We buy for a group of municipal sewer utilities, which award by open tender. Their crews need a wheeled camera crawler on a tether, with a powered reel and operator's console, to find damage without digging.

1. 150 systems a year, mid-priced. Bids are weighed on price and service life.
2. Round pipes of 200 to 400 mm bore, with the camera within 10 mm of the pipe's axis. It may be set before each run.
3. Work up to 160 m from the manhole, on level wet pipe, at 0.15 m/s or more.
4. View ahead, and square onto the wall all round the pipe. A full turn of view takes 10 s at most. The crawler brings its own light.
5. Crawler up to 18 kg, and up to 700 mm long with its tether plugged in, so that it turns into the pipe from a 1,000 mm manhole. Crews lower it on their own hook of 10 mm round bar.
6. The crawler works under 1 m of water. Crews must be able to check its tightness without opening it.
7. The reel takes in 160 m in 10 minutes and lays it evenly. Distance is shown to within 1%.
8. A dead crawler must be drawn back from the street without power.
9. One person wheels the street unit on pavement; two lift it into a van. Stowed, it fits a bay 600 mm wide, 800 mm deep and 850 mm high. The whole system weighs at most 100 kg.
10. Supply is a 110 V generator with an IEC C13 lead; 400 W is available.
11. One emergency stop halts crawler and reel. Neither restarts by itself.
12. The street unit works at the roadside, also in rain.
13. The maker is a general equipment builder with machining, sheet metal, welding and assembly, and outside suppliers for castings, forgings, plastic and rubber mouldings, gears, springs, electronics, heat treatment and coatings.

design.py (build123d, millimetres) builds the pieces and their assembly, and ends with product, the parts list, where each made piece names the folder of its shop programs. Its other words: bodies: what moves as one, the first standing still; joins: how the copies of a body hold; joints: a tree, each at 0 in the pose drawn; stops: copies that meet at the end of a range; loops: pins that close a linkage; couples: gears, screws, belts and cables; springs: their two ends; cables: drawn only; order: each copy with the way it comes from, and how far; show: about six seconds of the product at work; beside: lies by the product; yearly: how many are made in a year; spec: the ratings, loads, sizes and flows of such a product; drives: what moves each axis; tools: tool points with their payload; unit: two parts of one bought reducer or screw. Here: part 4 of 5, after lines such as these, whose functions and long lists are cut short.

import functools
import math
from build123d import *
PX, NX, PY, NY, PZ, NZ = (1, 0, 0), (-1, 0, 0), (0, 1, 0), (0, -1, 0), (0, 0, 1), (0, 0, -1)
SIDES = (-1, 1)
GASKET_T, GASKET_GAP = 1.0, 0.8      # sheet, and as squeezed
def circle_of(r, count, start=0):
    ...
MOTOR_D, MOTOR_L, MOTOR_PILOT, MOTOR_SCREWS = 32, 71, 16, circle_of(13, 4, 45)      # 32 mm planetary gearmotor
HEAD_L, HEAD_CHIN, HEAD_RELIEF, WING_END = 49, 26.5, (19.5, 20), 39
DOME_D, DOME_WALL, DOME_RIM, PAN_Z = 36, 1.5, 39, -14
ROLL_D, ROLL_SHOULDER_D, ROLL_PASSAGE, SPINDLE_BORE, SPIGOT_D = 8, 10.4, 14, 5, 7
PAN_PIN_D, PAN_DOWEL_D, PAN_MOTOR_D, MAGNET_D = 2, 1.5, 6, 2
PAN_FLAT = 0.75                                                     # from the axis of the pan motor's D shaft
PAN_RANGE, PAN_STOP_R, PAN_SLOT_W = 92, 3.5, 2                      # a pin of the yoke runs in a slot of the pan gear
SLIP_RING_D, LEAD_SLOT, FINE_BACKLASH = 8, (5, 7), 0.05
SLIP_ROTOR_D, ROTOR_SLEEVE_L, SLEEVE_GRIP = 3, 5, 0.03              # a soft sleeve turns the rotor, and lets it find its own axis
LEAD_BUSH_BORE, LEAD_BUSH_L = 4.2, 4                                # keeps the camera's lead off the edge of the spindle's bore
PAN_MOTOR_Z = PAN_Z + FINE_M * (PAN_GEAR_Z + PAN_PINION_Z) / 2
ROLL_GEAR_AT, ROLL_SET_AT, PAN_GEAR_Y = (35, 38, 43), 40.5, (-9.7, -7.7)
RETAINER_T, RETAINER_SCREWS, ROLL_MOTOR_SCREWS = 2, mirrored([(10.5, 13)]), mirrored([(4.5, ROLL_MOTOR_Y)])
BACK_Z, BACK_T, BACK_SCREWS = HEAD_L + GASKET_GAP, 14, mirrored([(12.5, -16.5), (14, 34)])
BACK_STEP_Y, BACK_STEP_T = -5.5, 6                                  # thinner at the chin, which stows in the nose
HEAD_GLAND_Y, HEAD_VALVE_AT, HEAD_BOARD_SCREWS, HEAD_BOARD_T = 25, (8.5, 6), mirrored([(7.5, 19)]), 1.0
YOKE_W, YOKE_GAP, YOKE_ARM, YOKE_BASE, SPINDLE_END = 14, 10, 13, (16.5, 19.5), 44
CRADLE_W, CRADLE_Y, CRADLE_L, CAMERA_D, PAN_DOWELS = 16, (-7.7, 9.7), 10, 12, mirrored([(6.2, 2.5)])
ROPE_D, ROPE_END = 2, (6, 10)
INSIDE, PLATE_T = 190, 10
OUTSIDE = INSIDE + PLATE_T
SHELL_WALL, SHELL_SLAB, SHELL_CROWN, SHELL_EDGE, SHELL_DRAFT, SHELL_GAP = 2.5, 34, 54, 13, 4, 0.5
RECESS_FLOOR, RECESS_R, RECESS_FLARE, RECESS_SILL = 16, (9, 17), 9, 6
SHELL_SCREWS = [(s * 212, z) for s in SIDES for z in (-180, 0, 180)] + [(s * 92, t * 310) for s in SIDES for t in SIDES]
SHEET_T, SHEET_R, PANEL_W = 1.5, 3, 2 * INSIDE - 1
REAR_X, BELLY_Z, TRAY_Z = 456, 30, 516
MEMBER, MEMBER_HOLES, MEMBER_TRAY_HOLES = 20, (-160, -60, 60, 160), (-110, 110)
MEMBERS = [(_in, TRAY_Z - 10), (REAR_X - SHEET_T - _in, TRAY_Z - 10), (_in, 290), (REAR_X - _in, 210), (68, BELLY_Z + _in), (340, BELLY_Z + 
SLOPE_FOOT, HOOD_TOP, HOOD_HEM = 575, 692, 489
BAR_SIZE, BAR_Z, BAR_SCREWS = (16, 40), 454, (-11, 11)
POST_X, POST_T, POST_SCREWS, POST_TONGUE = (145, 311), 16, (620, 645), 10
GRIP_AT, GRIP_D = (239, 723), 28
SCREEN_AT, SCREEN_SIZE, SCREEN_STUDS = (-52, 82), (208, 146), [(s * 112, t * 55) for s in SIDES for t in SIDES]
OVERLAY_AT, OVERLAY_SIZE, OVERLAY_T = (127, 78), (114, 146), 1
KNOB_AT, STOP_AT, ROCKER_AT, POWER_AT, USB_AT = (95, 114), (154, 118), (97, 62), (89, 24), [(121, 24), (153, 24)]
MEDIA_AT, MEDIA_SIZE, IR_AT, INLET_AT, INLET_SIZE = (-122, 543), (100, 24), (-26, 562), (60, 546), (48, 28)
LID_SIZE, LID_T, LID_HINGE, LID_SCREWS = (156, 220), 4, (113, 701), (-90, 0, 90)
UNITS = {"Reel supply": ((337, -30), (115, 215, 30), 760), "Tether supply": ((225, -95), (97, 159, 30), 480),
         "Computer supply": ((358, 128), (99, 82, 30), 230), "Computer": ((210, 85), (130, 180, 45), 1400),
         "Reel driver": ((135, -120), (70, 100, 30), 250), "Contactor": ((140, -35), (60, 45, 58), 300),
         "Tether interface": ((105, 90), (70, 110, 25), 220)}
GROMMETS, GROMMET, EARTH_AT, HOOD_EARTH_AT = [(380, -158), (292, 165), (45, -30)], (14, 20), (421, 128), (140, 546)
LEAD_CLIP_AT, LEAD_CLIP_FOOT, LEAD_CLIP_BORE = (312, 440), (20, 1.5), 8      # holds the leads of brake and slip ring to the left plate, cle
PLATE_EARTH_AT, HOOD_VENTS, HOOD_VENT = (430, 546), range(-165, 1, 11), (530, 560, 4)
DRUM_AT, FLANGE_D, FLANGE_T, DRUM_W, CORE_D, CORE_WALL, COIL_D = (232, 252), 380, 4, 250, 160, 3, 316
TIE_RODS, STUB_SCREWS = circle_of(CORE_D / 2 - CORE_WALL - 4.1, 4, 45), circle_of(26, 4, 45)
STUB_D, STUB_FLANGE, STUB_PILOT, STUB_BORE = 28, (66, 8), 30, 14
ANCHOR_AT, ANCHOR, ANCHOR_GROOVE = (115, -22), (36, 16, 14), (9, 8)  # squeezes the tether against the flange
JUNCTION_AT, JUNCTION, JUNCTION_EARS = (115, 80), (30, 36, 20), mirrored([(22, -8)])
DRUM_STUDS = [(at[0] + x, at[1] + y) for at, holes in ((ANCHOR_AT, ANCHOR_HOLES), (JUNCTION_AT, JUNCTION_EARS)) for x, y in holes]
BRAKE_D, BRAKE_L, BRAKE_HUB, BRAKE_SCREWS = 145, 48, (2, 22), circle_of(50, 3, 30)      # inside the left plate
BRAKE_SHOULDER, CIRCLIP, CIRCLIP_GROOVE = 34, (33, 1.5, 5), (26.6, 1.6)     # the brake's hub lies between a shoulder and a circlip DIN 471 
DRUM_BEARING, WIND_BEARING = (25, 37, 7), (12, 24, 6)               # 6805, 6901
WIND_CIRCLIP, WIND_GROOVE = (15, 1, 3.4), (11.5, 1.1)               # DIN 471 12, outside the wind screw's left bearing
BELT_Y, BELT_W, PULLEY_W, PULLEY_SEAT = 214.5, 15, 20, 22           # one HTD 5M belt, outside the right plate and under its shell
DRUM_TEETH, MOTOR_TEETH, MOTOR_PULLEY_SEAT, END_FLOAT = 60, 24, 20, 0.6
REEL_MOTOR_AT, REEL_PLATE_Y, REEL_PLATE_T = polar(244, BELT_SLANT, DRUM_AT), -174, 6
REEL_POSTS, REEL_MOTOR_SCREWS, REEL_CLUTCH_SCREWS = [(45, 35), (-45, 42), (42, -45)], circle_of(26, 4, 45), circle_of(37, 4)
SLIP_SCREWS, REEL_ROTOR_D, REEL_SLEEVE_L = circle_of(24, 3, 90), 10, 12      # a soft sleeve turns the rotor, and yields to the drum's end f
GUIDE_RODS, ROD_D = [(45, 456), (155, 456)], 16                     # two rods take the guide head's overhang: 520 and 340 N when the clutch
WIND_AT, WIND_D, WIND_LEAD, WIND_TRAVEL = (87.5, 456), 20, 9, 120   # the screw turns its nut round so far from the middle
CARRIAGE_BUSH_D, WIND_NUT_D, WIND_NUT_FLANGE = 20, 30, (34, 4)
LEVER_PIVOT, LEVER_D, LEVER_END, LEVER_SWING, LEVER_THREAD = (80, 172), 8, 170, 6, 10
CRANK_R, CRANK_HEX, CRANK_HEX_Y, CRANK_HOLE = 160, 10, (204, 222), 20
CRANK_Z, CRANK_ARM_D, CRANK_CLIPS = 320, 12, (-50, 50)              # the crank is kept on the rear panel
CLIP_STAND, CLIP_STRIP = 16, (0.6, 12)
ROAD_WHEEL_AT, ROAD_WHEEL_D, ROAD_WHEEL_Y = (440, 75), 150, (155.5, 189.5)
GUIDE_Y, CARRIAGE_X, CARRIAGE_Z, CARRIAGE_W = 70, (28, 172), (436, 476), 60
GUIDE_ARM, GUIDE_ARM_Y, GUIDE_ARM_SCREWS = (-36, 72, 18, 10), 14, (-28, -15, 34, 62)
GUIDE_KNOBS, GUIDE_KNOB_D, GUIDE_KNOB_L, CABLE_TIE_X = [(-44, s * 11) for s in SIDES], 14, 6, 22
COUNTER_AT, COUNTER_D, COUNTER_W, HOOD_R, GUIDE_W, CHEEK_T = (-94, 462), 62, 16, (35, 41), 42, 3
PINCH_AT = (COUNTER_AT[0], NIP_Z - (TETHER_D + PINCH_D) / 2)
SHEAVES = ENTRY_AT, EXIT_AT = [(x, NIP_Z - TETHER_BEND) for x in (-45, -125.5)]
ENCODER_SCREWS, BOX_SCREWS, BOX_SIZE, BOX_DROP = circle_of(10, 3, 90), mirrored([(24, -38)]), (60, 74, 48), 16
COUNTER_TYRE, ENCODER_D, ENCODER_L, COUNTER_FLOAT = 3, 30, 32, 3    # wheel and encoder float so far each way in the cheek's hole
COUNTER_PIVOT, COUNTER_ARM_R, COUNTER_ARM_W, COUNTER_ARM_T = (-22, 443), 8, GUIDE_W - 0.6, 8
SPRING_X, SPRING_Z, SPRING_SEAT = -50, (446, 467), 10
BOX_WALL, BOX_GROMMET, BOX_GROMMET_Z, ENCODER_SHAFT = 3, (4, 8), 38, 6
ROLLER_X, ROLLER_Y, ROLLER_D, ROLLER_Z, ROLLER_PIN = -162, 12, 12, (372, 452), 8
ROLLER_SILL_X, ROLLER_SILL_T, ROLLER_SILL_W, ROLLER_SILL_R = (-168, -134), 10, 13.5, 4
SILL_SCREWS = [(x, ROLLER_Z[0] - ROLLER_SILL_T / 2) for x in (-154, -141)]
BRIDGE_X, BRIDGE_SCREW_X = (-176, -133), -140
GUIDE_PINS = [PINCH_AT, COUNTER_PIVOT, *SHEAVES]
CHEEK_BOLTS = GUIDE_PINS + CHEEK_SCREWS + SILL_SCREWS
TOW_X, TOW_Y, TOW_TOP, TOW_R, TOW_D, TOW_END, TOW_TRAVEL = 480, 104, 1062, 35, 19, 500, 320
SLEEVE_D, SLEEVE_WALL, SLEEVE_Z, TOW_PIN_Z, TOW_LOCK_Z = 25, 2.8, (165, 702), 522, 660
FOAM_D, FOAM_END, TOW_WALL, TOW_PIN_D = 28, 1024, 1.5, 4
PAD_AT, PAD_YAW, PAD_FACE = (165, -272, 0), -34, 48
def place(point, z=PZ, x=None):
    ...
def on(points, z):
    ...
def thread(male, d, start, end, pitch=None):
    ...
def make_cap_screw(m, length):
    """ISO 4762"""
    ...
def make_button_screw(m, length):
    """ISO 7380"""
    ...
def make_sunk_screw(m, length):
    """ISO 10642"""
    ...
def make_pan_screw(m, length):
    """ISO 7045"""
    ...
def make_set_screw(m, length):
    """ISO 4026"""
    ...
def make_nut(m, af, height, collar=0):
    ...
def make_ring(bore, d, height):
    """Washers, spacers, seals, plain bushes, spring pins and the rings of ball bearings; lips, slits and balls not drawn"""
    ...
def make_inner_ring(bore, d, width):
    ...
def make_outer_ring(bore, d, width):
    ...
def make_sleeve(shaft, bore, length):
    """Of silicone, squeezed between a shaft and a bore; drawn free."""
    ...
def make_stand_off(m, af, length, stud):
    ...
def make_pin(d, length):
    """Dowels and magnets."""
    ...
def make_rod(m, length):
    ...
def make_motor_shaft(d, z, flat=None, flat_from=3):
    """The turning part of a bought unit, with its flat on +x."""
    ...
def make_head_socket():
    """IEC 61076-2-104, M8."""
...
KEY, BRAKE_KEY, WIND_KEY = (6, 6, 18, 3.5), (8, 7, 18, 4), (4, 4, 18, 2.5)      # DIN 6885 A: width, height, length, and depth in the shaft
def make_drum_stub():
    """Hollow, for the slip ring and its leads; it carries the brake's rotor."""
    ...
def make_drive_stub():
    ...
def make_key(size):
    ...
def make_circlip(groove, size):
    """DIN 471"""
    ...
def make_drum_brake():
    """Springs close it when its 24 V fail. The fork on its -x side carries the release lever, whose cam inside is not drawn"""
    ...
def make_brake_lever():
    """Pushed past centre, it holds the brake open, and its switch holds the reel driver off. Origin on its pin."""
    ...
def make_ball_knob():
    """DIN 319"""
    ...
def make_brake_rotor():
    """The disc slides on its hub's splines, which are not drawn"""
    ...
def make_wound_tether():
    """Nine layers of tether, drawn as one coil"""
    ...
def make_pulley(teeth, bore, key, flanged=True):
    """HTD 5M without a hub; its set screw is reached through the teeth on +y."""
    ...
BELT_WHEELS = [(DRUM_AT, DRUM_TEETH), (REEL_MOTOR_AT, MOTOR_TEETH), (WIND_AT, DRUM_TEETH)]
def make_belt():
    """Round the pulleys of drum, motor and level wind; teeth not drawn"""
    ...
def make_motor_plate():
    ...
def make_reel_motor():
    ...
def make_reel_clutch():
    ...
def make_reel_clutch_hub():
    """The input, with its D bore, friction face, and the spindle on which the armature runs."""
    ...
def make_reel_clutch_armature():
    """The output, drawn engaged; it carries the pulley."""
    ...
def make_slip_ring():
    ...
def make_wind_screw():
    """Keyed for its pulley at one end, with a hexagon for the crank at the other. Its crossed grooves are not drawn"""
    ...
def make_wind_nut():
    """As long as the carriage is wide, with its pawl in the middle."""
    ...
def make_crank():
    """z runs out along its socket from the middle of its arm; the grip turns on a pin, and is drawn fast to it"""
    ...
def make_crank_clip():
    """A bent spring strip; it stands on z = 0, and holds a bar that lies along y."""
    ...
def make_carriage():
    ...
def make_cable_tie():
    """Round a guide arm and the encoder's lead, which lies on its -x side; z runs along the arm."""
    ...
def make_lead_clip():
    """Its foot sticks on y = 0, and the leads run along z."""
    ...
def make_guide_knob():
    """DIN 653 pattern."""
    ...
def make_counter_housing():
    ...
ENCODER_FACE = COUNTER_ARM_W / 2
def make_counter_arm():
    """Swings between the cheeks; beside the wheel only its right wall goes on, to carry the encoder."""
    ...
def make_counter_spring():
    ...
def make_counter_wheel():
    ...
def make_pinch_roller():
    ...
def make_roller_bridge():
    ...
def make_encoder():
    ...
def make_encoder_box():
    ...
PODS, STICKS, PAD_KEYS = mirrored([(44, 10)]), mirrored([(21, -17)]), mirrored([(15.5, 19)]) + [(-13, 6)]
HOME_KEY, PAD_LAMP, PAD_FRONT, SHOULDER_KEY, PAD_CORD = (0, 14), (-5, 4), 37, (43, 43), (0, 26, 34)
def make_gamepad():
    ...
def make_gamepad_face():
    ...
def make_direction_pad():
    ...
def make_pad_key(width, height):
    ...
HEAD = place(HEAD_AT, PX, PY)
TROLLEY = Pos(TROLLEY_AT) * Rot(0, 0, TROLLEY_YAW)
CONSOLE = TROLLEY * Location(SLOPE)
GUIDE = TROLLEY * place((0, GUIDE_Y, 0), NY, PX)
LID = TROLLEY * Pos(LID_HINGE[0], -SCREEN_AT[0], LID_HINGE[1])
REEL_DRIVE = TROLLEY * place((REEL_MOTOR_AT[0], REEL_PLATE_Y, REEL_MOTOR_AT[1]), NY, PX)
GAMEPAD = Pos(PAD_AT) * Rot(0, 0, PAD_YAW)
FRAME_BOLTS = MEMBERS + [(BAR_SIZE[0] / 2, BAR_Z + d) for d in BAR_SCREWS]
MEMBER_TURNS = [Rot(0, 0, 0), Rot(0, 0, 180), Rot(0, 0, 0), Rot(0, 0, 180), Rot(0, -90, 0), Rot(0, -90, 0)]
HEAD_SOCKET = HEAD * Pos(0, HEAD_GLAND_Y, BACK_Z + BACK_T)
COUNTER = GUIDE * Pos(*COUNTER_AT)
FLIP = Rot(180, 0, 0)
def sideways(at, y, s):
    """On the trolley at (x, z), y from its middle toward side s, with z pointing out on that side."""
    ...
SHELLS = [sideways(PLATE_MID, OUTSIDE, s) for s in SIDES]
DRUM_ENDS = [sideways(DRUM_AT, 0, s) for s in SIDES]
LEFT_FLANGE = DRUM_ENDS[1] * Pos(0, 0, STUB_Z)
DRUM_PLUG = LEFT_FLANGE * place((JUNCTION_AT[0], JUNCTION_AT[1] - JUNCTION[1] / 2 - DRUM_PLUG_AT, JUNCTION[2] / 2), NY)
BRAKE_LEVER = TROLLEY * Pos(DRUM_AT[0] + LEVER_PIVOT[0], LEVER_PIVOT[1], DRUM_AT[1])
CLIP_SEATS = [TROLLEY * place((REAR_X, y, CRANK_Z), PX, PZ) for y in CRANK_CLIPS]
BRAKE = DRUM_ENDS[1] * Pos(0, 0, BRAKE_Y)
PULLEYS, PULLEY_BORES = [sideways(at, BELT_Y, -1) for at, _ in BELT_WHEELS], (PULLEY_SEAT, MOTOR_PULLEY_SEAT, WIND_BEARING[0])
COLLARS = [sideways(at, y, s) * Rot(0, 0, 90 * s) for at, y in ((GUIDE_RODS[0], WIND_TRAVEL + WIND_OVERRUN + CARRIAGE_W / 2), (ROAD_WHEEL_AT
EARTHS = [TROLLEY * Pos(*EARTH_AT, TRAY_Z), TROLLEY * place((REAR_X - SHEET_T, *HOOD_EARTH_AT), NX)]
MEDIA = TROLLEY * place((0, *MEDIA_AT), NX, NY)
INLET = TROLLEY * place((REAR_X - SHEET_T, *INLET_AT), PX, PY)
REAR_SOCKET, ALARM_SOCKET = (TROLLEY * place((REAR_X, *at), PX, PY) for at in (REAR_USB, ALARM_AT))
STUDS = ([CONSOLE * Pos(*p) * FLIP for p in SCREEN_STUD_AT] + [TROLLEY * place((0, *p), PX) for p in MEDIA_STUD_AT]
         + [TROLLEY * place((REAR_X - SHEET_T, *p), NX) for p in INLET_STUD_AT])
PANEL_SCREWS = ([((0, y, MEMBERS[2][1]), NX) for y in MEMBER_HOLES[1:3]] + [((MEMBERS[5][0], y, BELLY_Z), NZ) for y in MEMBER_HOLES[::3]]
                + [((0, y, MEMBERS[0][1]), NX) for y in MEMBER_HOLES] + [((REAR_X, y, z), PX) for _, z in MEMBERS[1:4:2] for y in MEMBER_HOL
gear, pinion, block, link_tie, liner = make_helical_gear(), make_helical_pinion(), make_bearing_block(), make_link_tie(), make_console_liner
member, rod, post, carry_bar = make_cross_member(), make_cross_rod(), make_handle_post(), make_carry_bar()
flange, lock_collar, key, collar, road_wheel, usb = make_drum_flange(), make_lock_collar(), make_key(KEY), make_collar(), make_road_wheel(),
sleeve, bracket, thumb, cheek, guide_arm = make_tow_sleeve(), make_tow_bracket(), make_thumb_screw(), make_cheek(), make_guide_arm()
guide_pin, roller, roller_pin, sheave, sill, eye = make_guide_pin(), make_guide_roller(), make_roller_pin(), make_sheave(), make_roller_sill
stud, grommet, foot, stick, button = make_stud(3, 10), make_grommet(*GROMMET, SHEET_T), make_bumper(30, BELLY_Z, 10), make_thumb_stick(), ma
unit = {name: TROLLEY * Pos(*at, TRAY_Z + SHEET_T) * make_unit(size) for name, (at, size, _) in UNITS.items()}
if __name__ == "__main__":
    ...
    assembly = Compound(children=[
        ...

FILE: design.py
        HEAD * place((0, 0, 0), NX, PZ) * make_yoke(),  # Yoke-1
        HEAD * Pos(0, 0, PAN_Z) * make_cradle(),  # Cradle-1
        HEAD * Pos(0, 0, PAN_Z) * make_camera(),  # Camera-1
        *[HEAD * place((0, s * (CAMERA_D / 2 + 0.1), PAN_Z), (0, s, 0)) * make_pin(PAN_PIN_D, 8) for s in SIDES],  # Pan pin
        HEAD * place((0, PAN_GEAR_Y[0], PAN_Z), PY, PX) * make_pan_gear(),  # Pan gear-1
        *[HEAD * place((x, PAN_GEAR_Y[0], PAN_Z - z), PY) * make_pin(PAN_DOWEL_D, 5) for x, z in PAN_DOWELS],  # Pan gear dowel
        HEAD * place((0, -YOKE_ARM, PAN_Z + PAN_STOP_R), PY) * make_pin(PAN_DOWEL_D, 5),  # Pan stop pin-1
        HEAD * place((0, PAN_GEAR_Y[0], PAN_MOTOR_Z), PY, NZ) * make_pan_pinion(),  # Pan pinion-1
        HEAD * place((0, PAN_GEAR_Y[1] + 0.5, PAN_MOTOR_Z), NY) * make_pan_motor(),  # Pan motor-1
        HEAD * place((0, PAN_GEAR_Y[1] + 0.5, PAN_MOTOR_Z), NY, NZ) * make_motor_shaft(PAN_PIN_D - 0.03, (-3.8, 2.5), PAN_FLAT - 0.02, 0.3),  # Pan motor shaft-1
        HEAD * place((-YOKE_W / 2 + 0.02, 8.5, PAN_MOTOR_Z), NX) * make_set_screw(2, 4),  # Pan motor set screw-1
        HEAD * Pos(0, 0, BACK_Z - 2) * make_capsule(SLIP_RING_D, 11, SLIP_ROTOR_D + 0.1),  # Head slip ring-1
        HEAD * make_motor_shaft(SLIP_ROTOR_D, (SPINDLE_END - ROTOR_SLEEVE_L, BACK_Z + 6.7)),  # Head slip ring rotor-1
        HEAD * Pos(0, 0, SPINDLE_END - ROTOR_SLEEVE_L) * make_sleeve(SLIP_ROTOR_D, SPINDLE_BORE, ROTOR_SLEEVE_L),  # Rotor sleeve-1
        HEAD * Pos(0, 0, YOKE_BASE[0] - 1) * make_sleeve(LEAD_BUSH_BORE, SPINDLE_BORE, LEAD_BUSH_L),  # Lead bush-1
        HEAD * Pos(0, 0, HEAD_L + (GASKET_GAP - GASKET_T) / 2) * make_back_gasket(),  # Back gasket-1
        HEAD * Pos(0, 0, BACK_Z) * make_head_back(),  # Head back-1
        *[HEAD * Pos(*p, BACK_Z + BACK_STEP_T) * make_cap_screw(3, 12) for p in BACK_SCREWS[:2]],  # Chin screw
        *[HEAD * Pos(*p, BACK_Z + BACK_T) * make_cap_screw(3, 20) for p in BACK_SCREWS[2:]],  # Back screw
        HEAD_SOCKET * make_head_socket(),  # Head socket-1
        HEAD_SOCKET * Pos(0, 0, HEAD_PLUG_AT) * make_head_plug(),  # Head plug-1
        *[HEAD * Pos(*p, BACK_Z - 1) * make_ring(2.2, 4, 1) for p in HEAD_BOARD_SCREWS],  # Head board spacer
        HEAD * place((0, 0, BACK_Z - 1), NZ, NX) * make_head_board(),  # Head board-1
        *[HEAD * Pos(*p, BACK_Z - 1 - HEAD_BOARD_T) * FLIP * make_pan_screw(2, 5) for p in HEAD_BOARD_SCREWS],  # Head board screw
        # trolley: frame and skin
        TROLLEY * place((0, -INSIDE, 0), NY, PX) * make_right_plate(),  # Right plate-1
        TROLLEY * place((0, INSIDE, 0), NY, PX) * make_left_plate(),  # Left plate-1
        *[TROLLEY * Pos(x, 0, z) * r * member for (x, z), r in zip(MEMBERS, MEMBER_TURNS)],  # Cross member
        TROLLEY * Pos(BAR_SIZE[0] / 2, 0, BAR_Z) * make_cross_bar(),  # Cross bar-1
        *[sideways(at, 0, 1) * rod for at in CROSS_RODS],  # Cross rod
        *[sideways(at, OUTSIDE, s) * make_cap_screw(6, 20) for s in SIDES for at in FRAME_BOLTS],  # Frame screw
        *[sideways(at, OUTSIDE, s) * make_button_screw(6, 20) for s in SIDES for at in CROSS_RODS],  # Rod screw
        SHELLS[0] * make_side_shell(),  # Side shell-1
        SHELLS[1] * make_left_shell(),  # Left shell-1
        SHELLS[1] * Location(CRANK_WAY) * make_grommet(0, CRANK_HOLE, SHELL_WALL),  # Crank plug-1
        *[s * Pos(*p) * make_stand_off(5, 10, RECESS_FLOOR - SHELL_WALL, 8) for s in SHELLS for p in SHELL_SCREWS],  # Shell spacer
        *[s * Pos(*p, RECESS_FLOOR) * make_button_screw(5, 10) for s in SHELLS for p in SHELL_SCREWS],  # Shell screw
        TROLLEY * make_front_panel(),  # Front panel-1
        TROLLEY * make_console(),  # Console-1
        *[TROLLEY * place((0, y, 0), NY, PX) * liner for y in (-LINER_Y, INSIDE)],  # Console liner
        TROLLEY * place((REAR_X - SHEET_T, 0, 0), PX, PY) * make_rear_panel(),  # Rear panel-1
        *[c * make_crank_clip() for c in CLIP_SEATS],  # Crank clip
        *[c * Pos(0, 0, CLIP_STRIP[0]) * make_button_screw(4, 10) for c in CLIP_SEATS],  # Crank clip screw
        *[c * Pos(0, 0, -SHEET_T) * FLIP * make_nut(4, 7, 3.2) for c in CLIP_SEATS],  # Crank clip nut
        TROLLEY * place((REAR_X + CLIP_STAND, CRANK_R / 2, CRANK_Z), PZ, NY) * make_crank(),  # Crank-1
        *[TROLLEY * place(*p) * make_button_screw(4, 12) for p in PANEL_SCREWS],  # Panel screw
        *[TROLLEY * Pos(MEMBERS[4][0], y, BELLY_Z) * foot for y in MEMBER_HOLES[::3]],  # Foot
        *[sideways(ROAD_WHEEL_AT, ROAD_WHEEL_Y[0], s) * road_wheel for s in SIDES],  # Transport wheel
        *[c * collar for c in COLLARS],  # Collar
        *[c * place((ROD_D / 2 + 6, 0, 6), PX) * make_set_screw(6, 6) for c in COLLARS],  # Collar screw
        # trolley: handles
        *[TROLLEY * place((x, s * LINER_Y, PLATE_TOP), (s, 0, 0), (0, s, 0)) * post for s in SIDES for x in POST_X],  # Handle post
        *[TROLLEY * place((sum(POST_X) / 2, s * GRIP_AT[0], GRIP_AT[1]), PX) * carry_bar for s in SIDES],  # Carry bar
        *[sideways((x, z), OUTSIDE, s) * make_cap_screw(6, 20) for s in SIDES for x in POST_X for z in POST_SCREWS],  # Post screw
        *[TROLLEY * Pos(REAR_X, 0, z) * bracket for _, z in MEMBERS[1:4:2]],  # Tow bracket
        *[TROLLEY * place((REAR_X + 12, y, z), PX) * make_cap_screw(4, 25) for _, z in MEMBERS[1:4:2] for y in MEMBER_HOLES[1:3]],  # Bracket screw
        *[TROLLEY * Pos(TOW_X, s * TOW_Y) * sleeve for s in SIDES],  # Tow sleeve
        *[sideways((TOW_X, z), TOW_Y + SLEEVE_D / 2 + 8, s) * make_set_screw(6, 8) for _, z in MEMBERS[1:4:2] for s in SIDES],  # Sleeve screw
        *[TROLLEY * Pos(TOW_X, s * TOW_Y, TOW_LOCK_Z) * lock_collar for s in SIDES],  # Lock collar
        TROLLEY * Pos(TOW_X, 0) * make_tow_handle(),  # Tow handle-1
        TROLLEY * Pos(TOW_X, 0) * make_tow_grip(),  # Tow grip-1
        *[TROLLEY * place((TOW_X - 8.9, s * TOW_Y, TOW_PIN_Z), PX) * make_ring(2.4, TOW_PIN_D, 20) for s in SIDES],  # Tow stop pin
        *[TROLLEY * place((TOW_X + TOW_D / 2, s * TOW_Y, TOW_LOCK_Z), PX) * thumb for s in SIDES],  # Tow lock screw
        # trolley: console and electrics
        CONSOLE * Pos(*SCREEN_AT) * make_screen(),  # Touchscreen-1
        CONSOLE * make_control_plate(),  # Control plate-1
        CONSOLE * Pos(*STOP_AT, OVERLAY_T) * make_stop_button(),  # Stop button-1
        CONSOLE * Pos(*KNOB_AT, OVERLAY_T) * make_speed_knob(),  # Speed knob-1
        CONSOLE * Pos(*POWER_AT, OVERLAY_T) * make_power_button(),  # Power button-1
        CONSOLE * Pos(*ROCKER_AT, OVERLAY_T) * make_rocker(),  # Feed switch-1
        *[CONSOLE * Pos(*p, OVERLAY_T) * usb for p in USB_AT],  # USB socket
        REAR_SOCKET * usb,  # USB socket-3
        ALARM_SOCKET * make_alarm_socket(),  # Alarm socket-1
        *[p * Pos(0, 0, -SHEET_T - 4) * make_ring(22, 28, 4) for p in [*(CONSOLE * Pos(*q) for q in PANEL_FITTINGS), REAR_SOCKET, ALARM_SOCKET]],  # Ring nut
        MEDIA * make_media_panel(),  # Media panel-1
        INLET * make_mains_inlet(),  # Mains inlet-1
        TROLLEY * place((0, *IR_AT), NX) * make_infrared_eye(),  # Infrared receiver-1
        TROLLEY * place((SHEET_T, *IR_AT), PX) * make_nut(8, 13, 4),  # Receiver nut-1
        *[p * stud for p in STUDS],  # Panel stud
        *[p * Pos(0, 0, SHEET_T + 2) * make_nut(3, 5.5, 2.4) for p in STUDS],  # Stud nut
        LID * make_hinge_base(),  # Hinge base-1
        LID * make_hinge_flap(),  # Hinge flap-1
        LID * make_lid(),  # Screen cover-1
        LID * Pos(LID_SIZE[0] - 10, 0) * make_bumper(12, LID_HINGE[1] - HOOD_TOP, 0),  # Cover bumper-1
        *[TROLLEY * Pos(HINGE_SCREW_X, y - SCREEN_AT[0], HOOD_TOP - SHEET_T) * FLIP * make_button_screw(3, 5) for y in LID_SCREWS],  # Hinge screw
        *[LID * Pos(LID_SCREW_X, y, -2) * FLIP * make_button_screw(3, 6) for y in LID_SCREWS],  # Flap screw
        TROLLEY * Pos(0, 0, TRAY_Z) * make_tray(),  # Tray-1
        *[TROLLEY * Pos(*p, TRAY_Z + SHEET_T) * make_button_screw(4, 12) for p in TRAY_SCREWS],  # Tray screw
        *[TROLLEY * Pos(*p, TRAY_Z) * grommet for p in GROMMETS],  # Grommet
        TROLLEY * Pos(LEAD_CLIP_AT[0], INSIDE, LEAD_CLIP_AT[1]) * make_lead_clip(),  # Lead clip-1
        unit["Reel supply"],  # Reel supply-1
        unit["Tether supply"],  # Tether supply-1
        unit["Computer supply"],  # Computer supply-1
        unit["Computer"],  # Computer-1
        unit["Reel driver"],  # Reel driver-1
        unit["Contactor"],  # Contactor-1
        unit["Tether interface"],  # Tether interface-1
        *[TROLLEY * Pos(*p, TRAY_Z) * FLIP * make_button_screw(4, 6) for p in UNIT_SCREWS],  # Unit screw
        *[e * FLIP * make_button_screw(4, 12) for e in EARTHS],  # Earth stud
        *[e * Pos(0, 0, SHEET_T) * make_nut(4, 7, 3.2) for e in EARTHS],  # Earth nut
        *[sideways(PLATE_EARTH_AT, LINER_Y, s) * FLIP * make_button_screw(4, 10) for s in SIDES],  # Earth screw
        # reel: drum
        DRUM_ENDS[0] * make_drum_core(),  # Drum core-1
        *[e * Pos(0, 0, DRUM_W / 2) * flange for e in DRUM_ENDS],  # Drum flange
        DRUM_ENDS[0] * make_drive_stub(),  # Drive stub-1
        DRUM_ENDS[1] * make_drum_stub(),  # Drum stub-1
        *[e * Pos(*p, DRUM_W / 2) * FLIP * make_cap_screw(6, 12) for e in DRUM_ENDS for p in STUB_SCREWS],  # Stub screw
        *[DRUM_ENDS[0] * Pos(*p, 140) * make_rod(8, 280) for p in TIE_RODS],  # Tie rod
        *[e * Pos(*p, STUB_Z) * make_nut(8, 13, 6.8, 2.4) for e in DRUM_ENDS for p in TIE_RODS],  # Tie nut
        DRUM_ENDS[0] * make_wound_tether(),  # Wound tether-1
        *[LEFT_FLANGE * Pos(*p, -FLANGE_T) * make_stud(5, 25) for p in DRUM_STUDS],  # Drum stud
        LEFT_FLANGE * Pos(*ANCHOR_AT) * make_tether_anchor(),  # Tether anchor-1
        LEFT_FLANGE * Pos(*JUNCTION_AT) * make_junction_box(),  # Junction box-1
        DRUM_PLUG * make_drum_plug(),  # Drum plug-1
        *[LEFT_FLANGE * Pos(*p, ANCHOR[2]) * make_nut(5, 8, 4.7, 1.5) for p in DRUM_STUDS],  # Drum stud nut
        BRAKE * Rot(0, 0, 180) * make_drum_brake(),  # Drum brake-1
        BRAKE * make_brake_rotor(),  # Brake rotor-1
        DRUM_ENDS[1] * Pos(0, 0, CIRCLIP_Y + 0.05) * make_circlip(CIRCLIP_GROOVE, CIRCLIP),  # Brake circlip-1
        BRAKE_LEVER * make_brake_lever(),  # Brake lever-1
        BRAKE_LEVER * place((LEVER_END - LEVER_THREAD, 0, 0), PX) * make_ball_knob(),  # Brake knob-1
        DRUM_ENDS[1] * Pos(STUB_D / 2 - BRAKE_KEY[3], 0, BRAKE_KEY_Y) * make_key(BRAKE_KEY),  # Brake key-1
        *[sideways((DRUM_AT[0] + x, DRUM_AT[1] + z), OUTSIDE, 1) * make_cap_screw(6, 20) for x, z in BRAKE_SCREWS],  # Brake screw
        *[e * Pos(0, 0, INSIDE) * make_outer_ring(*DRUM_BEARING) for e in DRUM_ENDS],  # Drum bearing
        *[e * Pos(0, 0, INSIDE) * make_inner_ring(*DRUM_BEARING) for e in DRUM_ENDS],  # Drum bearing inner
        TROLLEY * place((DRUM_AT[0], OUTSIDE, DRUM_AT[1]), PY, NX) * make_slip_ring(),  # Reel slip ring-1
        DRUM_ENDS[1] * make_motor_shaft(REEL_ROTOR_D, (STUB_END - REEL_SLEEVE_L, OUTSIDE + 18)),  # Reel slip ring rotor-1
        DRUM_ENDS[1] * Pos(0, 0, STUB_END - REEL_SLEEVE_L) * make_sleeve(REEL_ROTOR_D, STUB_BORE, REEL_SLEEVE_L),  # Reel rotor sleeve-1
        *[sideways((DRUM_AT[0] + x, DRUM_AT[1] + z), OUTSIDE + 3, 1) * make_cap_screw(4, 10) for x, z in SLIP_SCREWS],  # Slip ring screw
        # reel: drive
        *[p * Pos(d / 2 - KEY[3], 0) * key for p, d in zip(PULLEYS[:2], PULLEY_BORES)],  # Key
        PULLEYS[2] * Pos(PULLEY_BORES[2] / 2 - WIND_KEY[3], 0) * make_key(WIND_KEY),  # Wind key-1
        PULLEYS[0] * make_pulley(DRUM_TEETH, PULLEY_BORES[0], KEY),  # Drum pulley-1
        PULLEYS[1] * make_pulley(MOTOR_TEETH, PULLEY_BORES[1], KEY),  # Motor pulley-1
        PULLEYS[2] * make_pulley(DRUM_TEETH, PULLEY_BORES[2], WIND_KEY, flanged=False),  # Wind pulley-1
        *[p * place((0, d / 2 + 6, 0), PY) * make_set_screw(5, 6) for p, d in zip(PULLEYS, PULLEY_BORES)],  # Pulley screw
        sideways((0, 0), BELT_Y, -1) * make_belt(),  # Belt-1
        REEL_DRIVE * Pos(0, 0, -REEL_PLATE_T) * make_motor_plate(),  # Motor plate-1
        REEL_DRIVE * Pos(0, 0, -REEL_PLATE_T) * make_reel_motor(),  # Reel motor-1
        REEL_DRIVE * Pos(0, 0, -REEL_PLATE_T) * make_motor_shaft(14, (-19.8, 26), 6),  # Reel motor shaft-1
        *[REEL_DRIVE * Pos(*p) * make_sunk_screw(5, 12) for p in REEL_MOTOR_SCREWS],  # Reel motor screw
        REEL_DRIVE * make_reel_clutch(),  # Reel clutch-1
        REEL_DRIVE * make_reel_clutch_hub(),  # Reel clutch hub-1
        REEL_DRIVE * make_reel_clutch_armature(),  # Reel clutch armature-1
        *[REEL_DRIVE * Pos(*p, 3) * make_cap_screw(4, 8) for p in REEL_CLUTCH_SCREWS],  # Reel clutch screw
        *[REEL_DRIVE * Pos(*p) * make_stand_off(6, 13, INSIDE + REEL_PLATE_Y, 5.5) for p in REEL_POSTS],  # Motor spacer
        *[sideways(at, OUTSIDE, -1) * make_ring(6.4, 12, 1.6) for at in REEL_POST_AT],  # Motor plate washer
        *[sideways(at, OUTSIDE + 1.6, -1) * make_cap_screw(6, 20) for at in REEL_POST_AT],  # Motor plate screw
        # reel: level wind and guide head
        sideways(WIND_AT, 0, 1) * make_wind_screw(),  # Wind screw-1
        sideways(WIND_AT, GUIDE_Y, 1) * make_wind_nut(),  # Wind nut-1
        *[sideways(WIND_AT, INSIDE, s) * make_outer_ring(*WIND_BEARING) for s in SIDES],  # Wind bearing
        *[sideways(WIND_AT, INSIDE, s) * make_inner_ring(*WIND_BEARING) for s in SIDES],  # Wind bearing inner
        sideways(WIND_AT, INSIDE + WIND_BEARING[2] + 0.05, 1) * make_circlip(WIND_GROOVE, WIND_CIRCLIP),  # Wind circlip-1
        GUIDE * make_carriage(),  # Carriage-1
        *[GUIDE * Pos(*at, -CARRIAGE_W / 2) * make_ring(ROD_D + 0.08, CARRIAGE_BUSH_D, CARRIAGE_W) for at in GUIDE_RODS],  # Carriage bush
        *[TROLLEY * Pos(0, GUIDE_Y + s * GUIDE_ARM_Y, CARRIAGE_Z[1]) * guide_arm for s in SIDES],  # Guide arm
        *[TROLLEY * Pos(x, GUIDE_Y + s * GUIDE_ARM_Y, CARRIAGE_Z[1] + GUIDE_ARM[3]) * make_sunk_screw(5, 20) for x in GUIDE_ARM_SCREWS for s in SIDES],  # Guide arm screw
        TROLLEY * place((CABLE_TIE_X, GUIDE_Y - GUIDE_ARM_Y, CARRIAGE_Z[1]), PX, PY) * make_cable_tie(),  # Cable tie-1
        *[TROLLEY * Pos(x, GUIDE_Y + y, CARRIAGE_Z[1]) * make_guide_knob() for x, y in GUIDE_KNOBS],  # Guide knob
        GUIDE * make_counter_housing(),  # Counter housing-1
        *[GUIDE * Pos(0, 0, z) * cheek for z in (GUIDE_W / 2, -GUIDE_W / 2 - CHEEK_T)],  # Cheek
        *[GUIDE * Pos(*p) * guide_pin for p in GUIDE_PINS],  # Guide pin

        *[GUIDE * place((*p, s * (GUIDE_W / 2 + CHEEK_T)), (0, 0, s)) * make_button_screw(4, 10) for s in (1, -1) for p in CHEEK_BOLTS],  # Cheek screw
        GUIDE * Pos(*PINCH_AT) * make_pinch_roller(),  # Pinch roller-1
        *[GUIDE * Pos(*at) * sheave for at in SHEAVES],  # Sheave
        GUIDE * make_counter_arm(),  # Counter arm-1
        GUIDE * place((SPRING_X, SPRING_Z[0], 0), PY) * make_counter_spring(),  # Counter spring-1
        COUNTER * FLIP * make_counter_wheel(),  # Counter wheel-1
        COUNTER * Pos(0, 0, -COUNTER_W / 2) * make_ring(COUNTER_D - 2 * COUNTER_TYRE, COUNTER_D, COUNTER_W),  # Counter tyre-1
        COUNTER * place((8, 0, -COUNTER_W / 2 - 4.5), PX) * make_set_screw(4, 5),  # Counter set screw-1
        COUNTER * Pos(0, 0, ENCODER_FACE) * make_encoder(),  # Encoder-1
        COUNTER * make_motor_shaft(ENCODER_SHAFT, (-COUNTER_W / 2 - 9, ENCODER_FACE + 11.8)),  # Encoder shaft-1
        *[COUNTER * Pos(*p, ENCODER_FACE - COUNTER_ARM_T) * FLIP * make_button_screw(3, 12) for p in ENCODER_SCREWS],  # Encoder screw
        COUNTER * Pos(0, 0, GUIDE_W / 2 + CHEEK_T) * make_encoder_box(),  # Encoder box-1
        COUNTER * Pos(0, 0, GUIDE_W / 2 + CHEEK_T) * place((BOX_SIZE[0] / 2, 0, BOX_GROMMET_Z), NX) * make_grommet(*BOX_GROMMET, BOX_WALL),  # Box grommet-1
        *[COUNTER * Pos(*p, GUIDE_W / 2) * FLIP * make_button_screw(3, 8) for p in BOX_SCREWS],  # Box screw
        TROLLEY * Pos(0, GUIDE_Y, ROLLER_Z[1]) * make_roller_bridge(),  # Roller bridge-1
        *[TROLLEY * place((ROLLER_X, GUIDE_Y + s * ROLLER_Y, SILL_SCREWS[0][1]), (0, 0, s), PX) * sill for s in SIDES],  # Roller sill
        *[TROLLEY * Pos(ROLLER_X, GUIDE_Y + s * ROLLER_Y, sum(ROLLER_Z) / 2) * roller_pin for s in SIDES],  # Roller pin
        *[TROLLEY * Pos(ROLLER_X, GUIDE_Y + s * ROLLER_Y, sum(ROLLER_Z) / 2) * roller for s in SIDES],  # Guide roller
        *[TROLLEY * place((ROLLER_X, GUIDE_Y + s * ROLLER_Y, ROLLER_Z[0] - ROLLER_SILL_T), NZ) * make_cap_screw(4, 16) for s in SIDES],  # Sill screw
        *[TROLLEY * Pos(ROLLER_X, GUIDE_Y + s * ROLLER_Y, ROLLER_Z[1] + CHEEK_T) * make_cap_screw(4, 10) for s in SIDES],  # Roller screw
        *[TROLLEY * place((BRIDGE_SCREW_X, GUIDE_Y + s * ROLLER_Y, ROLLER_Z[1]), NZ) * make_cap_screw(3, 8) for s in SIDES],  # Bridge screw
        # gamepad
        GAMEPAD * make_gamepad(),  # Gamepad-1
        GAMEPAD * Pos(0, 0, PAD_FACE) * make_gamepad_face(),  # Gamepad face-1
        *[GAMEPAD * Pos(*p, PAD_FACE + 2) * stick for p in STICKS],  # Thumb stick
        GAMEPAD * Pos(*PODS[0], PAD_FACE + 2) * make_direction_pad(),  # Direction pad-1
        *[GAMEPAD * Pos(*PODS[1], PAD_FACE + 2) * Pos(*p) * button for p in circle_of(11.5, 4)],  # Pad button
        *[GAMEPAD * Pos(*p, PAD_FACE + 2) * make_pad_key(9, 5.5) for p in PAD_KEYS],  # Pad key
        GAMEPAD * Pos(*HOME_KEY, PAD_FACE + 2) * make_pad_key(17, 14),  # Home key-1
        *[GAMEPAD * place((s * SHOULDER_KEY[0], PAD_FRONT, SHOULDER_KEY[1]), PY, PX) * make_pad_key(20, 8) for s in SIDES],  # Shoulder key
    ])


# ================================================================ the product
def one(*names):
    return [f"{name}-1" for name in names]


def some(name, *numbers):
    return [f"{name}-{k}" for k in numbers]


def many(name, count, first=1):
    return some(name, *range(first, first + count))


def spot(frame, point):
    return [round(v, 3) for v in (frame * Pos(*point)).position]


def toward(frame, way):
    return [round(v, 5) for v in (frame * Pos(*way)).position - frame.position]


def made(material, finish, **more):
    return {"material": material, "finish": finish, **more}


def bought(name, material, finish, grams, *threads, **more):
    return {"bought": name, "material": material, "finish": finish, "grams": grams, **({"threads": list(threads)} if threads else {}), **more}


def tapped(points, way, m, depth):
    return [thread(False, m, p, [a + b * depth for a, b in zip(p, way)]) for p in points]


BRASS, BRONZE, ALU, STAINLESS, FREE_STAINLESS = "brass C360", "phosphor bronze", "aluminium 6061-T6", "stainless steel 304", "stainless steel 303"
GEAR_STEEL, SHEET_STEEL, NITRILE = "case-hardening steel 16MnCr5", "steel DC01", "rubber NBR"
LIME, GREY, BLACK, ANODISED, BRIGHT = "#bfe35a paint", "#98a3a8 paint", "#17191e paint", "black anodised", "stainless steel"
MADE = {
    "Body": made(BRASS, "brass"), "Top cover": made(BRASS, "brass"), "Top gasket": made(NITRILE, "black rubber"),
    "Belly plate": made(STAINLESS, BRIGHT), "Belly gasket": made(NITRILE, "black rubber"), "Lifting clip": made(STAINLESS, BRIGHT),
    "Axle bush": made(BRONZE, "bronze"), "Axle": made(FREE_STAINLESS, BRIGHT), "Helical gear": made(GEAR_STEEL, "blackened steel"),
    "Spur gear": made(GEAR_STEEL, "steel"), "Gear plate": made(BRONZE, "bronze"), "Line shaft": made(FREE_STAINLESS, BRIGHT),
    "Bearing block": made(BRONZE, "bronze"), "Bulkhead": made(BRASS, "brass"), "Drive board": made("FR4", "green plastic"),
    "Tail cap": made(ALU, ANODISED), "Clamp half": made(FREE_STAINLESS, BRIGHT),
    "Wheel hub": made(ALU, ANODISED), "Tyre": made(NITRILE, "#2a2d33 rubber"), "Hub face": made(ALU, "#cdef78 paint"),
    "Upper link": made(STAINLESS, BRIGHT), "Lower link": made(STAINLESS, BRIGHT), "Link tie": made(FREE_STAINLESS, BRIGHT),
    "Head housing": made(ALU, ANODISED), "Bezel": made(ALU, ANODISED), "Lens seat": made(ALU, "aluminium"), "Bezel gasket": made(NITRILE, "black rubber"), "Head back": made(ALU, ANODISED),
    "Back gasket": made(NITRILE, "black rubber"), "Lamp board": made("FR4", "white plastic"), "Head board": made("FR4", "green plastic"),
    "Bearing retainer": made(ALU, "aluminium"), "Roll gear": made(BRASS, "brass"), "Roll pinion": made(BRASS, "brass"),
    "Roll spindle": made(FREE_STAINLESS, BRIGHT), "Yoke": made(ALU, "aluminium"), "Cradle": made(ALU, "aluminium"),
    "Pan gear": made(BRASS, "brass"), "Pan pinion": made(BRASS, "brass"),
    "Right plate": made(ALU, LIME), "Left plate": made(ALU, LIME), "Cross member": made(ALU, "aluminium"), "Cross bar": made(ALU, LIME),
    "Cross rod": made(FREE_STAINLESS, BRIGHT), "Side shell": made("ABS", "#454a54 plastic"), "Front panel": made(SHEET_STEEL, GREY),
    "Console": made(SHEET_STEEL, GREY), "Rear panel": made(SHEET_STEEL, GREY), "Tray": made("galvanised steel DX51D", "zinc steel"),
    "Control plate": made("aluminium 5052-H32", ANODISED), "Screen cover": made("aluminium 5052-H32", GREY),
    "Handle post": made(ALU, ANODISED), "Carry bar": made(ALU, "aluminium"), "Tow bracket": made(ALU, ANODISED),
    "Tow sleeve": made(ALU, "aluminium"), "Tow handle": made(STAINLESS, BRIGHT), "Lock collar": made(ALU, ANODISED),
    "Drum core": made(ALU, "aluminium"), "Drum flange": made("aluminium 5052-H32", BLACK), "Drum stub": made("steel C45", "zinc steel"), "Drive stub": made("steel C45", "zinc steel"),
    "Motor plate": made("mild steel S235", "zinc steel"), "Carriage": made(ALU, "aluminium"), "Guide arm": made(ALU, "aluminium"),
    "Counter housing": made(ALU, "aluminium"), "Cheek": made("aluminium 5052-H32", "aluminium"), "Guide pin": made(FREE_STAINLESS, BRIGHT),
    "Pinch roller": made("acetal (POM)", "#d8dade plastic"), "Counter wheel": made(ALU, "aluminium"), "Encoder box": made(ALU, "aluminium"),
    "Roller bridge": made("aluminium 5052-H32", "aluminium"), "Roller pin": made(FREE_STAINLESS, BRIGHT), "Guide roller": made("acetal (POM)", "#d8dade plastic"),
    "Sheave": made("acetal (POM)", "#bfe35a plastic"), "Roller sill": made(ALU, "aluminium"), "Counter arm": made(ALU, "aluminium"), "Counter spring": made(STAINLESS, BRIGHT),
    "Tether anchor": made(ALU, "aluminium"), "Console liner": made("aluminium 5052-H32", GREY),
    "Helical pinion": made(GEAR_STEEL, "blackened steel"), "Spur pinion": made(GEAR_STEEL, "steel"), "Left shell": made("ABS", "#454a54 plastic"),
}
STANDARD = {
    "ISO4762 M1.6x4": ["Roll motor screw"], "ISO4762 M2x10": ["Bezel screw"], "ISO4762 M2.5x8": ["Drive board screw"],
    "ISO4762 M3x8": ["Bulkhead screw", "Bridge screw"], "ISO4762 M3x12": ["Tail screw", "Chin screw"], "ISO4762 M3x16": ["Clamp screw"], "ISO4762 M3x20": ["Back screw"],
    "ISO4762 M3x25": ["Drive motor screw"], "ISO4762 M4x8": ["Reel clutch screw"], "ISO4762 M4x10": ["Slip ring screw", "Roller screw"], "ISO4762 M4x16": ["Sill screw"],
    "ISO4762 M4x25": ["Block screw", "Bracket screw"], "ISO4762 M6x12": ["Stub screw"],
    "ISO4762 M6x20": ["Frame screw", "Post screw", "Motor plate screw", "Brake screw"],
    "ISO7380 M3x5": ["Hinge screw"], "ISO7380 M3x6": ["Flap screw"], "ISO7380 M3x8": ["Box screw"], "ISO7380 M3x12": ["Encoder screw"], "ISO7380 M4x6": ["Unit screw"],
    "ISO7380 M4x10": ["Tie screw", "Cheek screw", "Earth screw", "Crank clip screw"], "ISO7380 M4x12": ["Panel screw", "Tray screw", "Earth stud", "Clip screw"], "ISO7380 M5x10": ["Shell screw"], "ISO7380 M6x20": ["Rod screw"],
    "ISO10642 M3x8": ["Gear plate screw"], "ISO10642 M3x10": ["Belly screw", "Cover screw", "Hub screw"], "ISO10642 M5x12": ["Reel motor screw"], "ISO10642 M5x20": ["Guide arm screw"],
    "ISO7045 M2x4": ["Crown screw"], "ISO7045 M2x5": ["Lamp board screw", "Head board screw"], "ISO7045 M2x6": ["Retainer screw"],
    "ISO4026 M2x4": ["Pan motor set screw"], "ISO4026 M2.5x3": ["Roll set screw"], "ISO4026 M4x4": ["Access plug"], "ISO4026 M4x5": ["Counter set screw"],
    "ISO4026 M5x6": ["Pulley screw"], "ISO4026 M6x6": ["Collar screw"], "ISO4026 M6x8": ["Sleeve screw"], "ISO4026 M8x6": ["Bore plug"],
    "ISO4032 M3": ["Stud nut"], "ISO4032 M4": ["Earth nut", "Clip nut", "Crank clip nut"], "ISO4035 M8x1": ["Receiver nut"], "ISO7040 M6": ["Wheel nut"],
    "ISO7040 M5": ["Drum stud nut"], "ISO7040 M8": ["Tie nut"], "ISO7089 M6": ["Wheel washer", "Motor plate washer"], "ROD M8x280": ["Tie rod"], "STUD M3x10": ["Panel stud"], "STUD M5x25": ["Drum stud"],
    "ISO2338 2x8": ["Pan pin"], "ISO2338 1.5x5": ["Pan gear dowel", "Pan stop pin"], "MAGNET 2x8": ["Home magnet"], "ORING 20x2": ["Tail O-ring"], "ORING 34x2": ["Dome O-ring"],
    "BEARING 688": ["Roll bearing", "Roll bearing inner"], "BEARING 6805": ["Drum bearing", "Drum bearing inner"], "BEARING 6901": ["Wind bearing", "Wind bearing inner"],
}
DRIVE_MOTOR, DRIVE_CLUTCH = "sealed DC gear motor 32 mm, 24 V 40 W, 139:1, 6 N m at 43.5 rpm", "self-acting two-way roller clutch 32 mm, 12 N m"
THRUST_BEARING, DRUM_BRAKE = "thrust ball bearing F10-18M", "spring-applied brake 145 x 48, 32 N m, 24 V 35 W, with latching hand release and release switch"
ROLL_MOTOR, PAN_MOTOR = "DC gear motor 12 mm, 5 V 0.5 W, 1000:1, 0.15 N m at 12 rpm", "DC gear motor 6 mm with Hall encoder, 5 V 0.3 W, 700:1, 0.03 N m at 16 rpm"
REEL_MOTOR, REEL_CLUTCH = "DC gear motor 62 mm, 24 V 150 W, 30:1, 8 N m at 100 rpm", "electromagnetic friction clutch 62 mm, 24 V 10 W, slips at 5.5 N m, open without power"
HEAD_SLIP_RING, REEL_SLIP_RING = "capsule slip ring 8 mm, 8 ways", "flanged slip ring 24 mm, 6 ways of 5 A with video"
WIND_UNIT, ENCODER, HINGE, GAMEPAD_UNIT = "self-reversing lead screw 20 x 9, stroke 240", "rotary encoder 30 mm, 5 V, 360 pulses, shaft 6 x 38", "torque hinge 210 mm, 1.5 N m", "USB gamepad 5 V"
UNIT_NAMES = {"Reel supply": "mains power supply 110/230 V to 24 V 350 W", "Tether supply": "mains power supply 110/230 V to 36 V 150 W",
              "Computer supply": "mains power supply 110/230 V to 12 V 50 W", "Computer": "fanless computer 12 V 25 W with 500 GB drive, Wi-Fi and video capture",
              "Reel driver": "reversing DC motor controller 24 V 15 A with clutch and brake outputs; starts only from its switch's off position",
              "Contactor": "two-pole contactor 230 V 16 A with holding contact, coil 12 V",
              "Tether interface": "isolated video equaliser and RS-485 port, with terminals for 36 V 4 A"}
PANEL_THREAD = thread(True, 22, (0, 0, 0), (0, 0, -12), 1)
BOUGHT = {
    "Shaft seal": bought("double-lip seal DIN 3760 AS 10 x 19 x 5", NITRILE, "black rubber", 2),
    "Gear pin": bought("spring pin ISO 8752 3 x 14", "spring steel", "blackened steel", 0.5),
    "Drive motor": bought(DRIVE_MOTOR, "steel", "steel", 350, *tapped(on(MOTOR_SCREWS, 0), NZ, 3, 6)),
    "Drive motor shaft": bought(DRIVE_MOTOR, "steel", "steel", 5),
    "Drive clutch": bought(DRIVE_CLUTCH, "steel", "blackened steel", 65),
    "Drive clutch hub": bought(DRIVE_CLUTCH, "steel", "steel", 7), "Drive clutch shaft": bought(DRIVE_CLUTCH, "steel", "steel", 31),
    "Thrust bearing": bought(THRUST_BEARING, "bearing steel 100Cr6", "steel", 2), "Thrust bearing race": bought(THRUST_BEARING, "bearing steel 100Cr6", "steel", 3.5),
    "Wire grommet": bought("grommet 3 x 5", NITRILE, "black rubber", 0.1),
    "Board spacer": bought("self-adhesive nylon spacer 2.7 x 8 x 2", "PA6", "white plastic", 0.1),
    "Heat pad": bought("self-adhesive insulating thermal gap pad 25 x 30 x 2.5, 1.5 W/m K, very soft", "rubber", "white rubber", 4),
    "Head board spacer": bought("self-adhesive nylon spacer 2.2 x 4 x 1", "PA6", "white plastic", 0.02),
    "Lead elbow": bought("sealed swivel elbow cable gland M8", STAINLESS, BRIGHT, 14, thread(True, 8, (0, 0, 0), (0, 0, -8))),
    "Head socket": bought("keyed six-pin panel connector M8 with O-ring", STAINLESS, BRIGHT, 6, thread(True, 8, (0, 0, 0), (0, 0, -6)), thread(True, 8, (0, 0, 3), (0, 0, 12), 1)),
    "Head plug": bought("keyed six-pin underwater cable plug M8 x 1", STAINLESS, BRIGHT, 8, thread(False, 8, (0, 0, 0), (0, 0, 7), 1)),
    "Tether socket": bought("keyed six-pin bulkhead connector M14 x 1 with O-ring", STAINLESS, BRIGHT, 35, thread(True, 14, (0, 0, 0), (0, 0, -12), 1), thread(True, 14, (0, 0, 8), (0, 0, 22), 1)),
    "Tether plug": bought("keyed six-pin underwater cable plug", STAINLESS, BRIGHT, 90, thread(False, 14, (0, 0, 0), (0, 0, 10), 1)),
    "Test valve": bought("pressure test valve M5 with sealing ring and cap", BRASS, "brass", 6, thread(True, 5, (0, 0, 0), (0, 0, -7))),
    "Rope eye": bought("eye bolt M4 x 7", STAINLESS, BRIGHT, 4, thread(True, 4, (0, 0, 0), (0, 0, -7))),
    "Arm clamp washer": bought("stack of four disc springs DIN 2093 A 12.5", "stainless steel 301", BRIGHT, 2),
    "Arm clamp screw": bought("hardened shoulder screw 6 x 6, M5", "hardened stainless steel 420", BRIGHT, 5, thread(True, 5, (0, 0, 0), (0, 0, -9.5))),
    "Pivot screw": bought("hardened shoulder screw 5 x 3.2, M4", "hardened stainless steel 420", BRIGHT, 2.5, thread(True, 4, (0, 0, 0), (0, 0, -7))),
    "Pivot bush": bought("plain bush 5 x 7 x 3", "sintered bronze", "bronze", 0.4),
    "Rope terminal": bought("swaged terminal M4 for 2 mm wire rope", STAINLESS, BRIGHT, 2.5, thread(True, 4, (0, 0, 0), (0, 0, ROPE_END[1]))),
    "Dome": bought("hard-coated camera dome 36 mm", "PC", "clear", 5),
    "Lamp lens": bought("LED collimator lens 15 mm", "PC", "#f4f4ee plastic", 1),
    "Roll motor": bought(ROLL_MOTOR, "steel", "steel", 10, *tapped([(x, 0, 0) for x, _ in ROLL_MOTOR_SCREWS], NZ, 1.6, 3)),
    "Roll motor shaft": bought(ROLL_MOTOR, "steel", "steel", 1),
    "Pan motor": bought(PAN_MOTOR, "steel", "blackened steel", 2.5), "Pan motor shaft": bought(PAN_MOTOR, "steel", "steel", 0.2),
    "Camera": bought("camera module 640 x 480, 5 V 1 W", "ABS", "black plastic", 4),
    "Side lamps": bought("potted flexible strip of eighteen white LEDs, 17 V 2 W", "silicone", "#f4f4ee plastic", 2),
    "Rotor sleeve": bought("silicone sleeve 2.9 x 5.15 x 5", "silicone", "white rubber", 0.1), "Reel rotor sleeve": bought("silicone sleeve 9.7 x 14.4 x 12", "silicone", "white rubber", 1),
    "Lead bush": bought("silicone cable bush 4.1 x 5.15 x 4", "silicone", "white rubber", 0.1),
    "Head slip ring": bought(HEAD_SLIP_RING, "ABS", "black plastic", 2), "Head slip ring rotor": bought(HEAD_SLIP_RING, "ABS", "black plastic", 0.5),
    "Shell spacer": bought("male-female stand-off M5 x 13.5", ALU, "aluminium", 3, thread(True, 5, (0, 0, 0), (0, 0, -8)), *tapped([(0, 0, RECESS_FLOOR - SHELL_WALL)], NZ, 5, 10.5)),
    "Motor spacer": bought("male-female stand-off M6 x 16", "steel", "zinc steel", 17, thread(True, 6, (0, 0, 0), (0, 0, -5.5)), *tapped([(0, 0, INSIDE + REEL_PLATE_Y)], NZ, 6, 13)),
    "Foot": bought("rubber buffer 30 x 30 with M4 stud", "rubber", "black rubber", 28, thread(True, 4, (0, 0, 0), (0, 0, 10))),
    "Transport wheel": bought("wheel 150 x 34, rubber on plastic, plain bore 16", "PP", "black rubber", 480),
    "Collar": bought("shaft collar DIN 705 16", "steel", "zinc steel", 38, *tapped([(14, 0, 6)], NX, 6, 6)),
    "Tow grip": bought("foam grip sleeve 19 x 28", "foam", "black rubber", 15),
    "Tow stop pin": bought("spring pin ISO 8752 4 x 20", "spring steel", "steel", 1.3),
    "Tow lock screw": bought("knurled thumb screw M5 x 12", STAINLESS, "black plastic", 12, thread(True, 5, (0, 0, 0), (0, 0, 12))),
    "Touchscreen": bought("resistive touchscreen 10 inch, 12 V 10 W, open frame", "glass", "#26406f plastic", 1100),
    "Stop button": bought("latching emergency stop 22 mm, normally closed, 6 A", "ABS", "#ee2a24 plastic", 55, PANEL_THREAD),
    "Speed knob": bought("potentiometer 10k with knob, 22 mm", "ABS", "black plastic", 30, PANEL_THREAD),
    "Power button": bought("lit push button 22 mm, 12 V, two contacts", "ABS", "#cdef78 plastic", 22, PANEL_THREAD),
    "USB socket": bought("USB type A panel socket 22 mm", "ABS", "#cdef78 plastic", 14, PANEL_THREAD),
    "Alarm socket": bought("sealed four-pin M12 panel socket 22 mm", "PA6", "black plastic", 15, PANEL_THREAD),
    "Ring nut": bought("ring nut M22 x 1", "PA6", "black plastic", 1.5, thread(False, 22, (0, 0, 0), (0, 0, 4), 1)),
    "Feed switch": bought("snap-in rocker switch, on-off-on, 6 A", "PA6", "#c8352c plastic", 6),
    "Media panel": bought("socket panel with HDMI, SD, USB and microphone", "ABS", "black plastic", 45),
    "Mains inlet": bought("IEC C14 mains inlet with switch and fuse, 250 V 10 A", "PA6", "black plastic", 35),
    "Infrared receiver": bought("infrared receiver in a holder M8 x 1, 5 V", "ABS", "black plastic", 3, thread(True, 8, (0, 0, 0), (0, 0, -12), 1)),
    "Hinge base": bought(HINGE, ALU, BLACK, 45, *tapped([(HINGE_SCREW_X - LID_HINGE[0], y, HOOD_TOP - LID_HINGE[1]) for y in LID_SCREWS], PZ, 3, 3)),
    "Hinge flap": bought(HINGE, ALU, BLACK, 50),
    "Cover bumper": bought("self-adhesive rubber bumper 12 x 9", "rubber", "black rubber", 1),
    "Grommet": bought("grommet 14 x 20", "rubber", "black rubber", 2), "Box grommet": bought("grommet 4 x 8", "rubber", "black rubber", 0.5),
    **{name: bought(UNIT_NAMES[name], ALU, "aluminium", grams, *tapped(on(unit_screws(size), 0), PZ, 4, 6)) for name, (_, size, grams) in UNITS.items()},
    "Wound tether": bought("aramid-reinforced cable 8.9 mm, 183 m: 75 ohm coax, 2 x 1.5 mm2 and a twisted pair", "TPU", "#4fd23c plastic", 15000),
    "Key": bought("parallel key DIN 6885 A 6 x 6 x 18", "steel C45", "steel", 5), "Brake key": bought("parallel key DIN 6885 A 8 x 7 x 18", "steel C45", "steel", 7),
    "Drum brake": bought(DRUM_BRAKE, "steel", "zinc steel", 3600, *tapped(on(BRAKE_SCREWS, BRAKE_L), NZ, 6, 12)), "Brake rotor": bought(DRUM_BRAKE, ALU, "aluminium", 300),
    "Brake lever": bought(DRUM_BRAKE, "steel", "zinc steel", 70, thread(True, LEVER_D, (LEVER_END - LEVER_THREAD - 3, 0, 0), (LEVER_END, 0, 0))),
    "Brake knob": bought("ball knob DIN 319 25, M8", "bakelite", "black plastic", 10, *tapped([(0, 0, 0)], PZ, LEVER_D, LEVER_THREAD + 1)),
    "Brake circlip": bought("circlip DIN 471 28 x 1.5", "spring steel", "blackened steel", 3, flexible=True),
    "Wind circlip": bought("circlip DIN 471 12 x 1", "spring steel", "blackened steel", 0.5, flexible=True),
    "Wind key": bought("parallel key DIN 6885 A 4 x 4 x 18", "steel C45", "steel", 2),
    "Crank": bought("hand crank 160 mm with 10 mm hexagon socket and revolving grip", "steel", "zinc steel", 290),
    "Crank clip": bought("spring tool clip for 12 mm", "spring steel", "zinc steel", 4, flexible=True), "Crank plug": bought("blind grommet for a 20 mm hole", "rubber", "black rubber", 4),
    "Junction box": bought("sealed junction box with six terminals and a keyed M12 socket, 60 V 4 A, with coax contact", "PA6", "black plastic", 40,
                           thread(True, 12, (0, -JUNCTION[1] / 2, JUNCTION[2] / 2), (0, -JUNCTION[1] / 2 - 12, JUNCTION[2] / 2), 1)),
    "Drum plug": bought("keyed six-pin cable plug M12 x 1", STAINLESS, BRIGHT, 22, thread(False, 12, (0, 0, 0), (0, 0, 8), 1)),
    "Reel slip ring": bought(REEL_SLIP_RING, ALU, "black plastic", 60), "Reel slip ring rotor": bought(REEL_SLIP_RING, "ABS", "black plastic", 8),
    **{name: bought(f"timing pulley HTD 5M 15, {teeth} teeth, bore {bore}", ALU, "aluminium", grams, *tapped([(0, bore / 2 + 8, 0)], NY, 5, 8))
       for name, grams, (_, teeth), bore in zip(("Drum pulley", "Motor pulley", "Wind pulley"), (350, 40, 355), BELT_WHEELS, PULLEY_BORES)},
    "Belt": bought("timing belt HTD 1035-5M-15", "rubber CR", "black rubber", 62),
    "Reel motor": bought(REEL_MOTOR, "steel", BLACK, 3600, *tapped(on(REEL_MOTOR_SCREWS, 0), NZ, 5, 10)), "Reel motor shaft": bought(REEL_MOTOR, "steel", "steel", 68),
    "Reel clutch": bought(REEL_CLUTCH, "steel", "zinc steel", 400), "Reel clutch hub": bought(REEL_CLUTCH, "steel", "steel", 130), "Reel clutch armature": bought(REEL_CLUTCH, "steel", "steel", 120),
    "Wind screw": bought(WIND_UNIT, STAINLESS, BRIGHT, 920), "Wind nut": bought(WIND_UNIT, BRONZE, "bronze", 210),
    "Carriage bush": bought("plain bush 16 x 20 x 60", "sintered bronze", "bronze", 48),
    "Guide knob": bought("flat knurled thumb screw M4 x 6", STAINLESS, BRIGHT, 4.5, thread(True, 4, (0, 0, 0), (0, 0, -GUIDE_KNOB_L))),
    "Cable tie": bought("cable tie 2.5 x 100", "PA6", "white plastic", 0.2, flexible=True),
    "Lead clip": bought("self-adhesive cable clip for 8 mm", "PA6", "white plastic", 1, flexible=True),
    "Counter tyre": bought("polyurethane rubber tyre 56 x 62 x 16, 60 Shore A", "rubber", "#a6d45a rubber", 11),
    "Encoder": bought(ENCODER, ALU, "aluminium", 80, *tapped(on(ENCODER_SCREWS, 0), PZ, 3, 6)), "Encoder shaft": bought(ENCODER, STAINLESS, "steel", 10),
    "Gamepad": bought(GAMEPAD_UNIT, "ABS", "#232a44 plastic", 160), "Gamepad face": bought(GAMEPAD_UNIT, "ABS", "#cdef78 plastic", 12),
    "Thumb stick": bought(GAMEPAD_UNIT, "ABS", "black plastic", 2), "Direction pad": bought(GAMEPAD_UNIT, "ABS", "black plastic", 2),
    "Pad button": bought(GAMEPAD_UNIT, "ABS", "#d8862a plastic", 0.5), "Pad key": bought(GAMEPAD_UNIT, "ABS", "black plastic", 0.2),
    "Home key": bought(GAMEPAD_UNIT, "ABS", "black plastic", 0.5), "Shoulder key": bought(GAMEPAD_UNIT, "ABS", "black plastic", 0.4),
}

BACK, FORE, LEFT, RIGHT = (toward(TROLLEY, way) for way in (PX, NX, PY, NY))
ACROSS = (RIGHT, LEFT)
SLOPE_OUT, SLOPE_IN = toward(CONSOLE, PZ), toward(CONSOLE, NZ)
AXLE_NAMES = ("front axle", "middle axle", "rear axle")
PAD_PARTS = one("Gamepad", "Gamepad face", "Direction pad", "Home key") + many("Shoulder key", 2) + many("Thumb stick", 2) + many("Pad button", 4) + many("Pad key", len(PAD_KEYS))
CLAMP_PARTS = many("Clamp half", 2) + many("Clamp screw", 4) + many("Rope terminal", 2)


def wheel_parts(k):
    return [f"{name}-{k}" for name in ("Wheel hub", "Tyre", "Hub face", "Wheel washer", "Wheel nut")] + many("Hub screw", 4, 4 * k - 3)


BODIES = {
    "trolley": one("Right plate"),
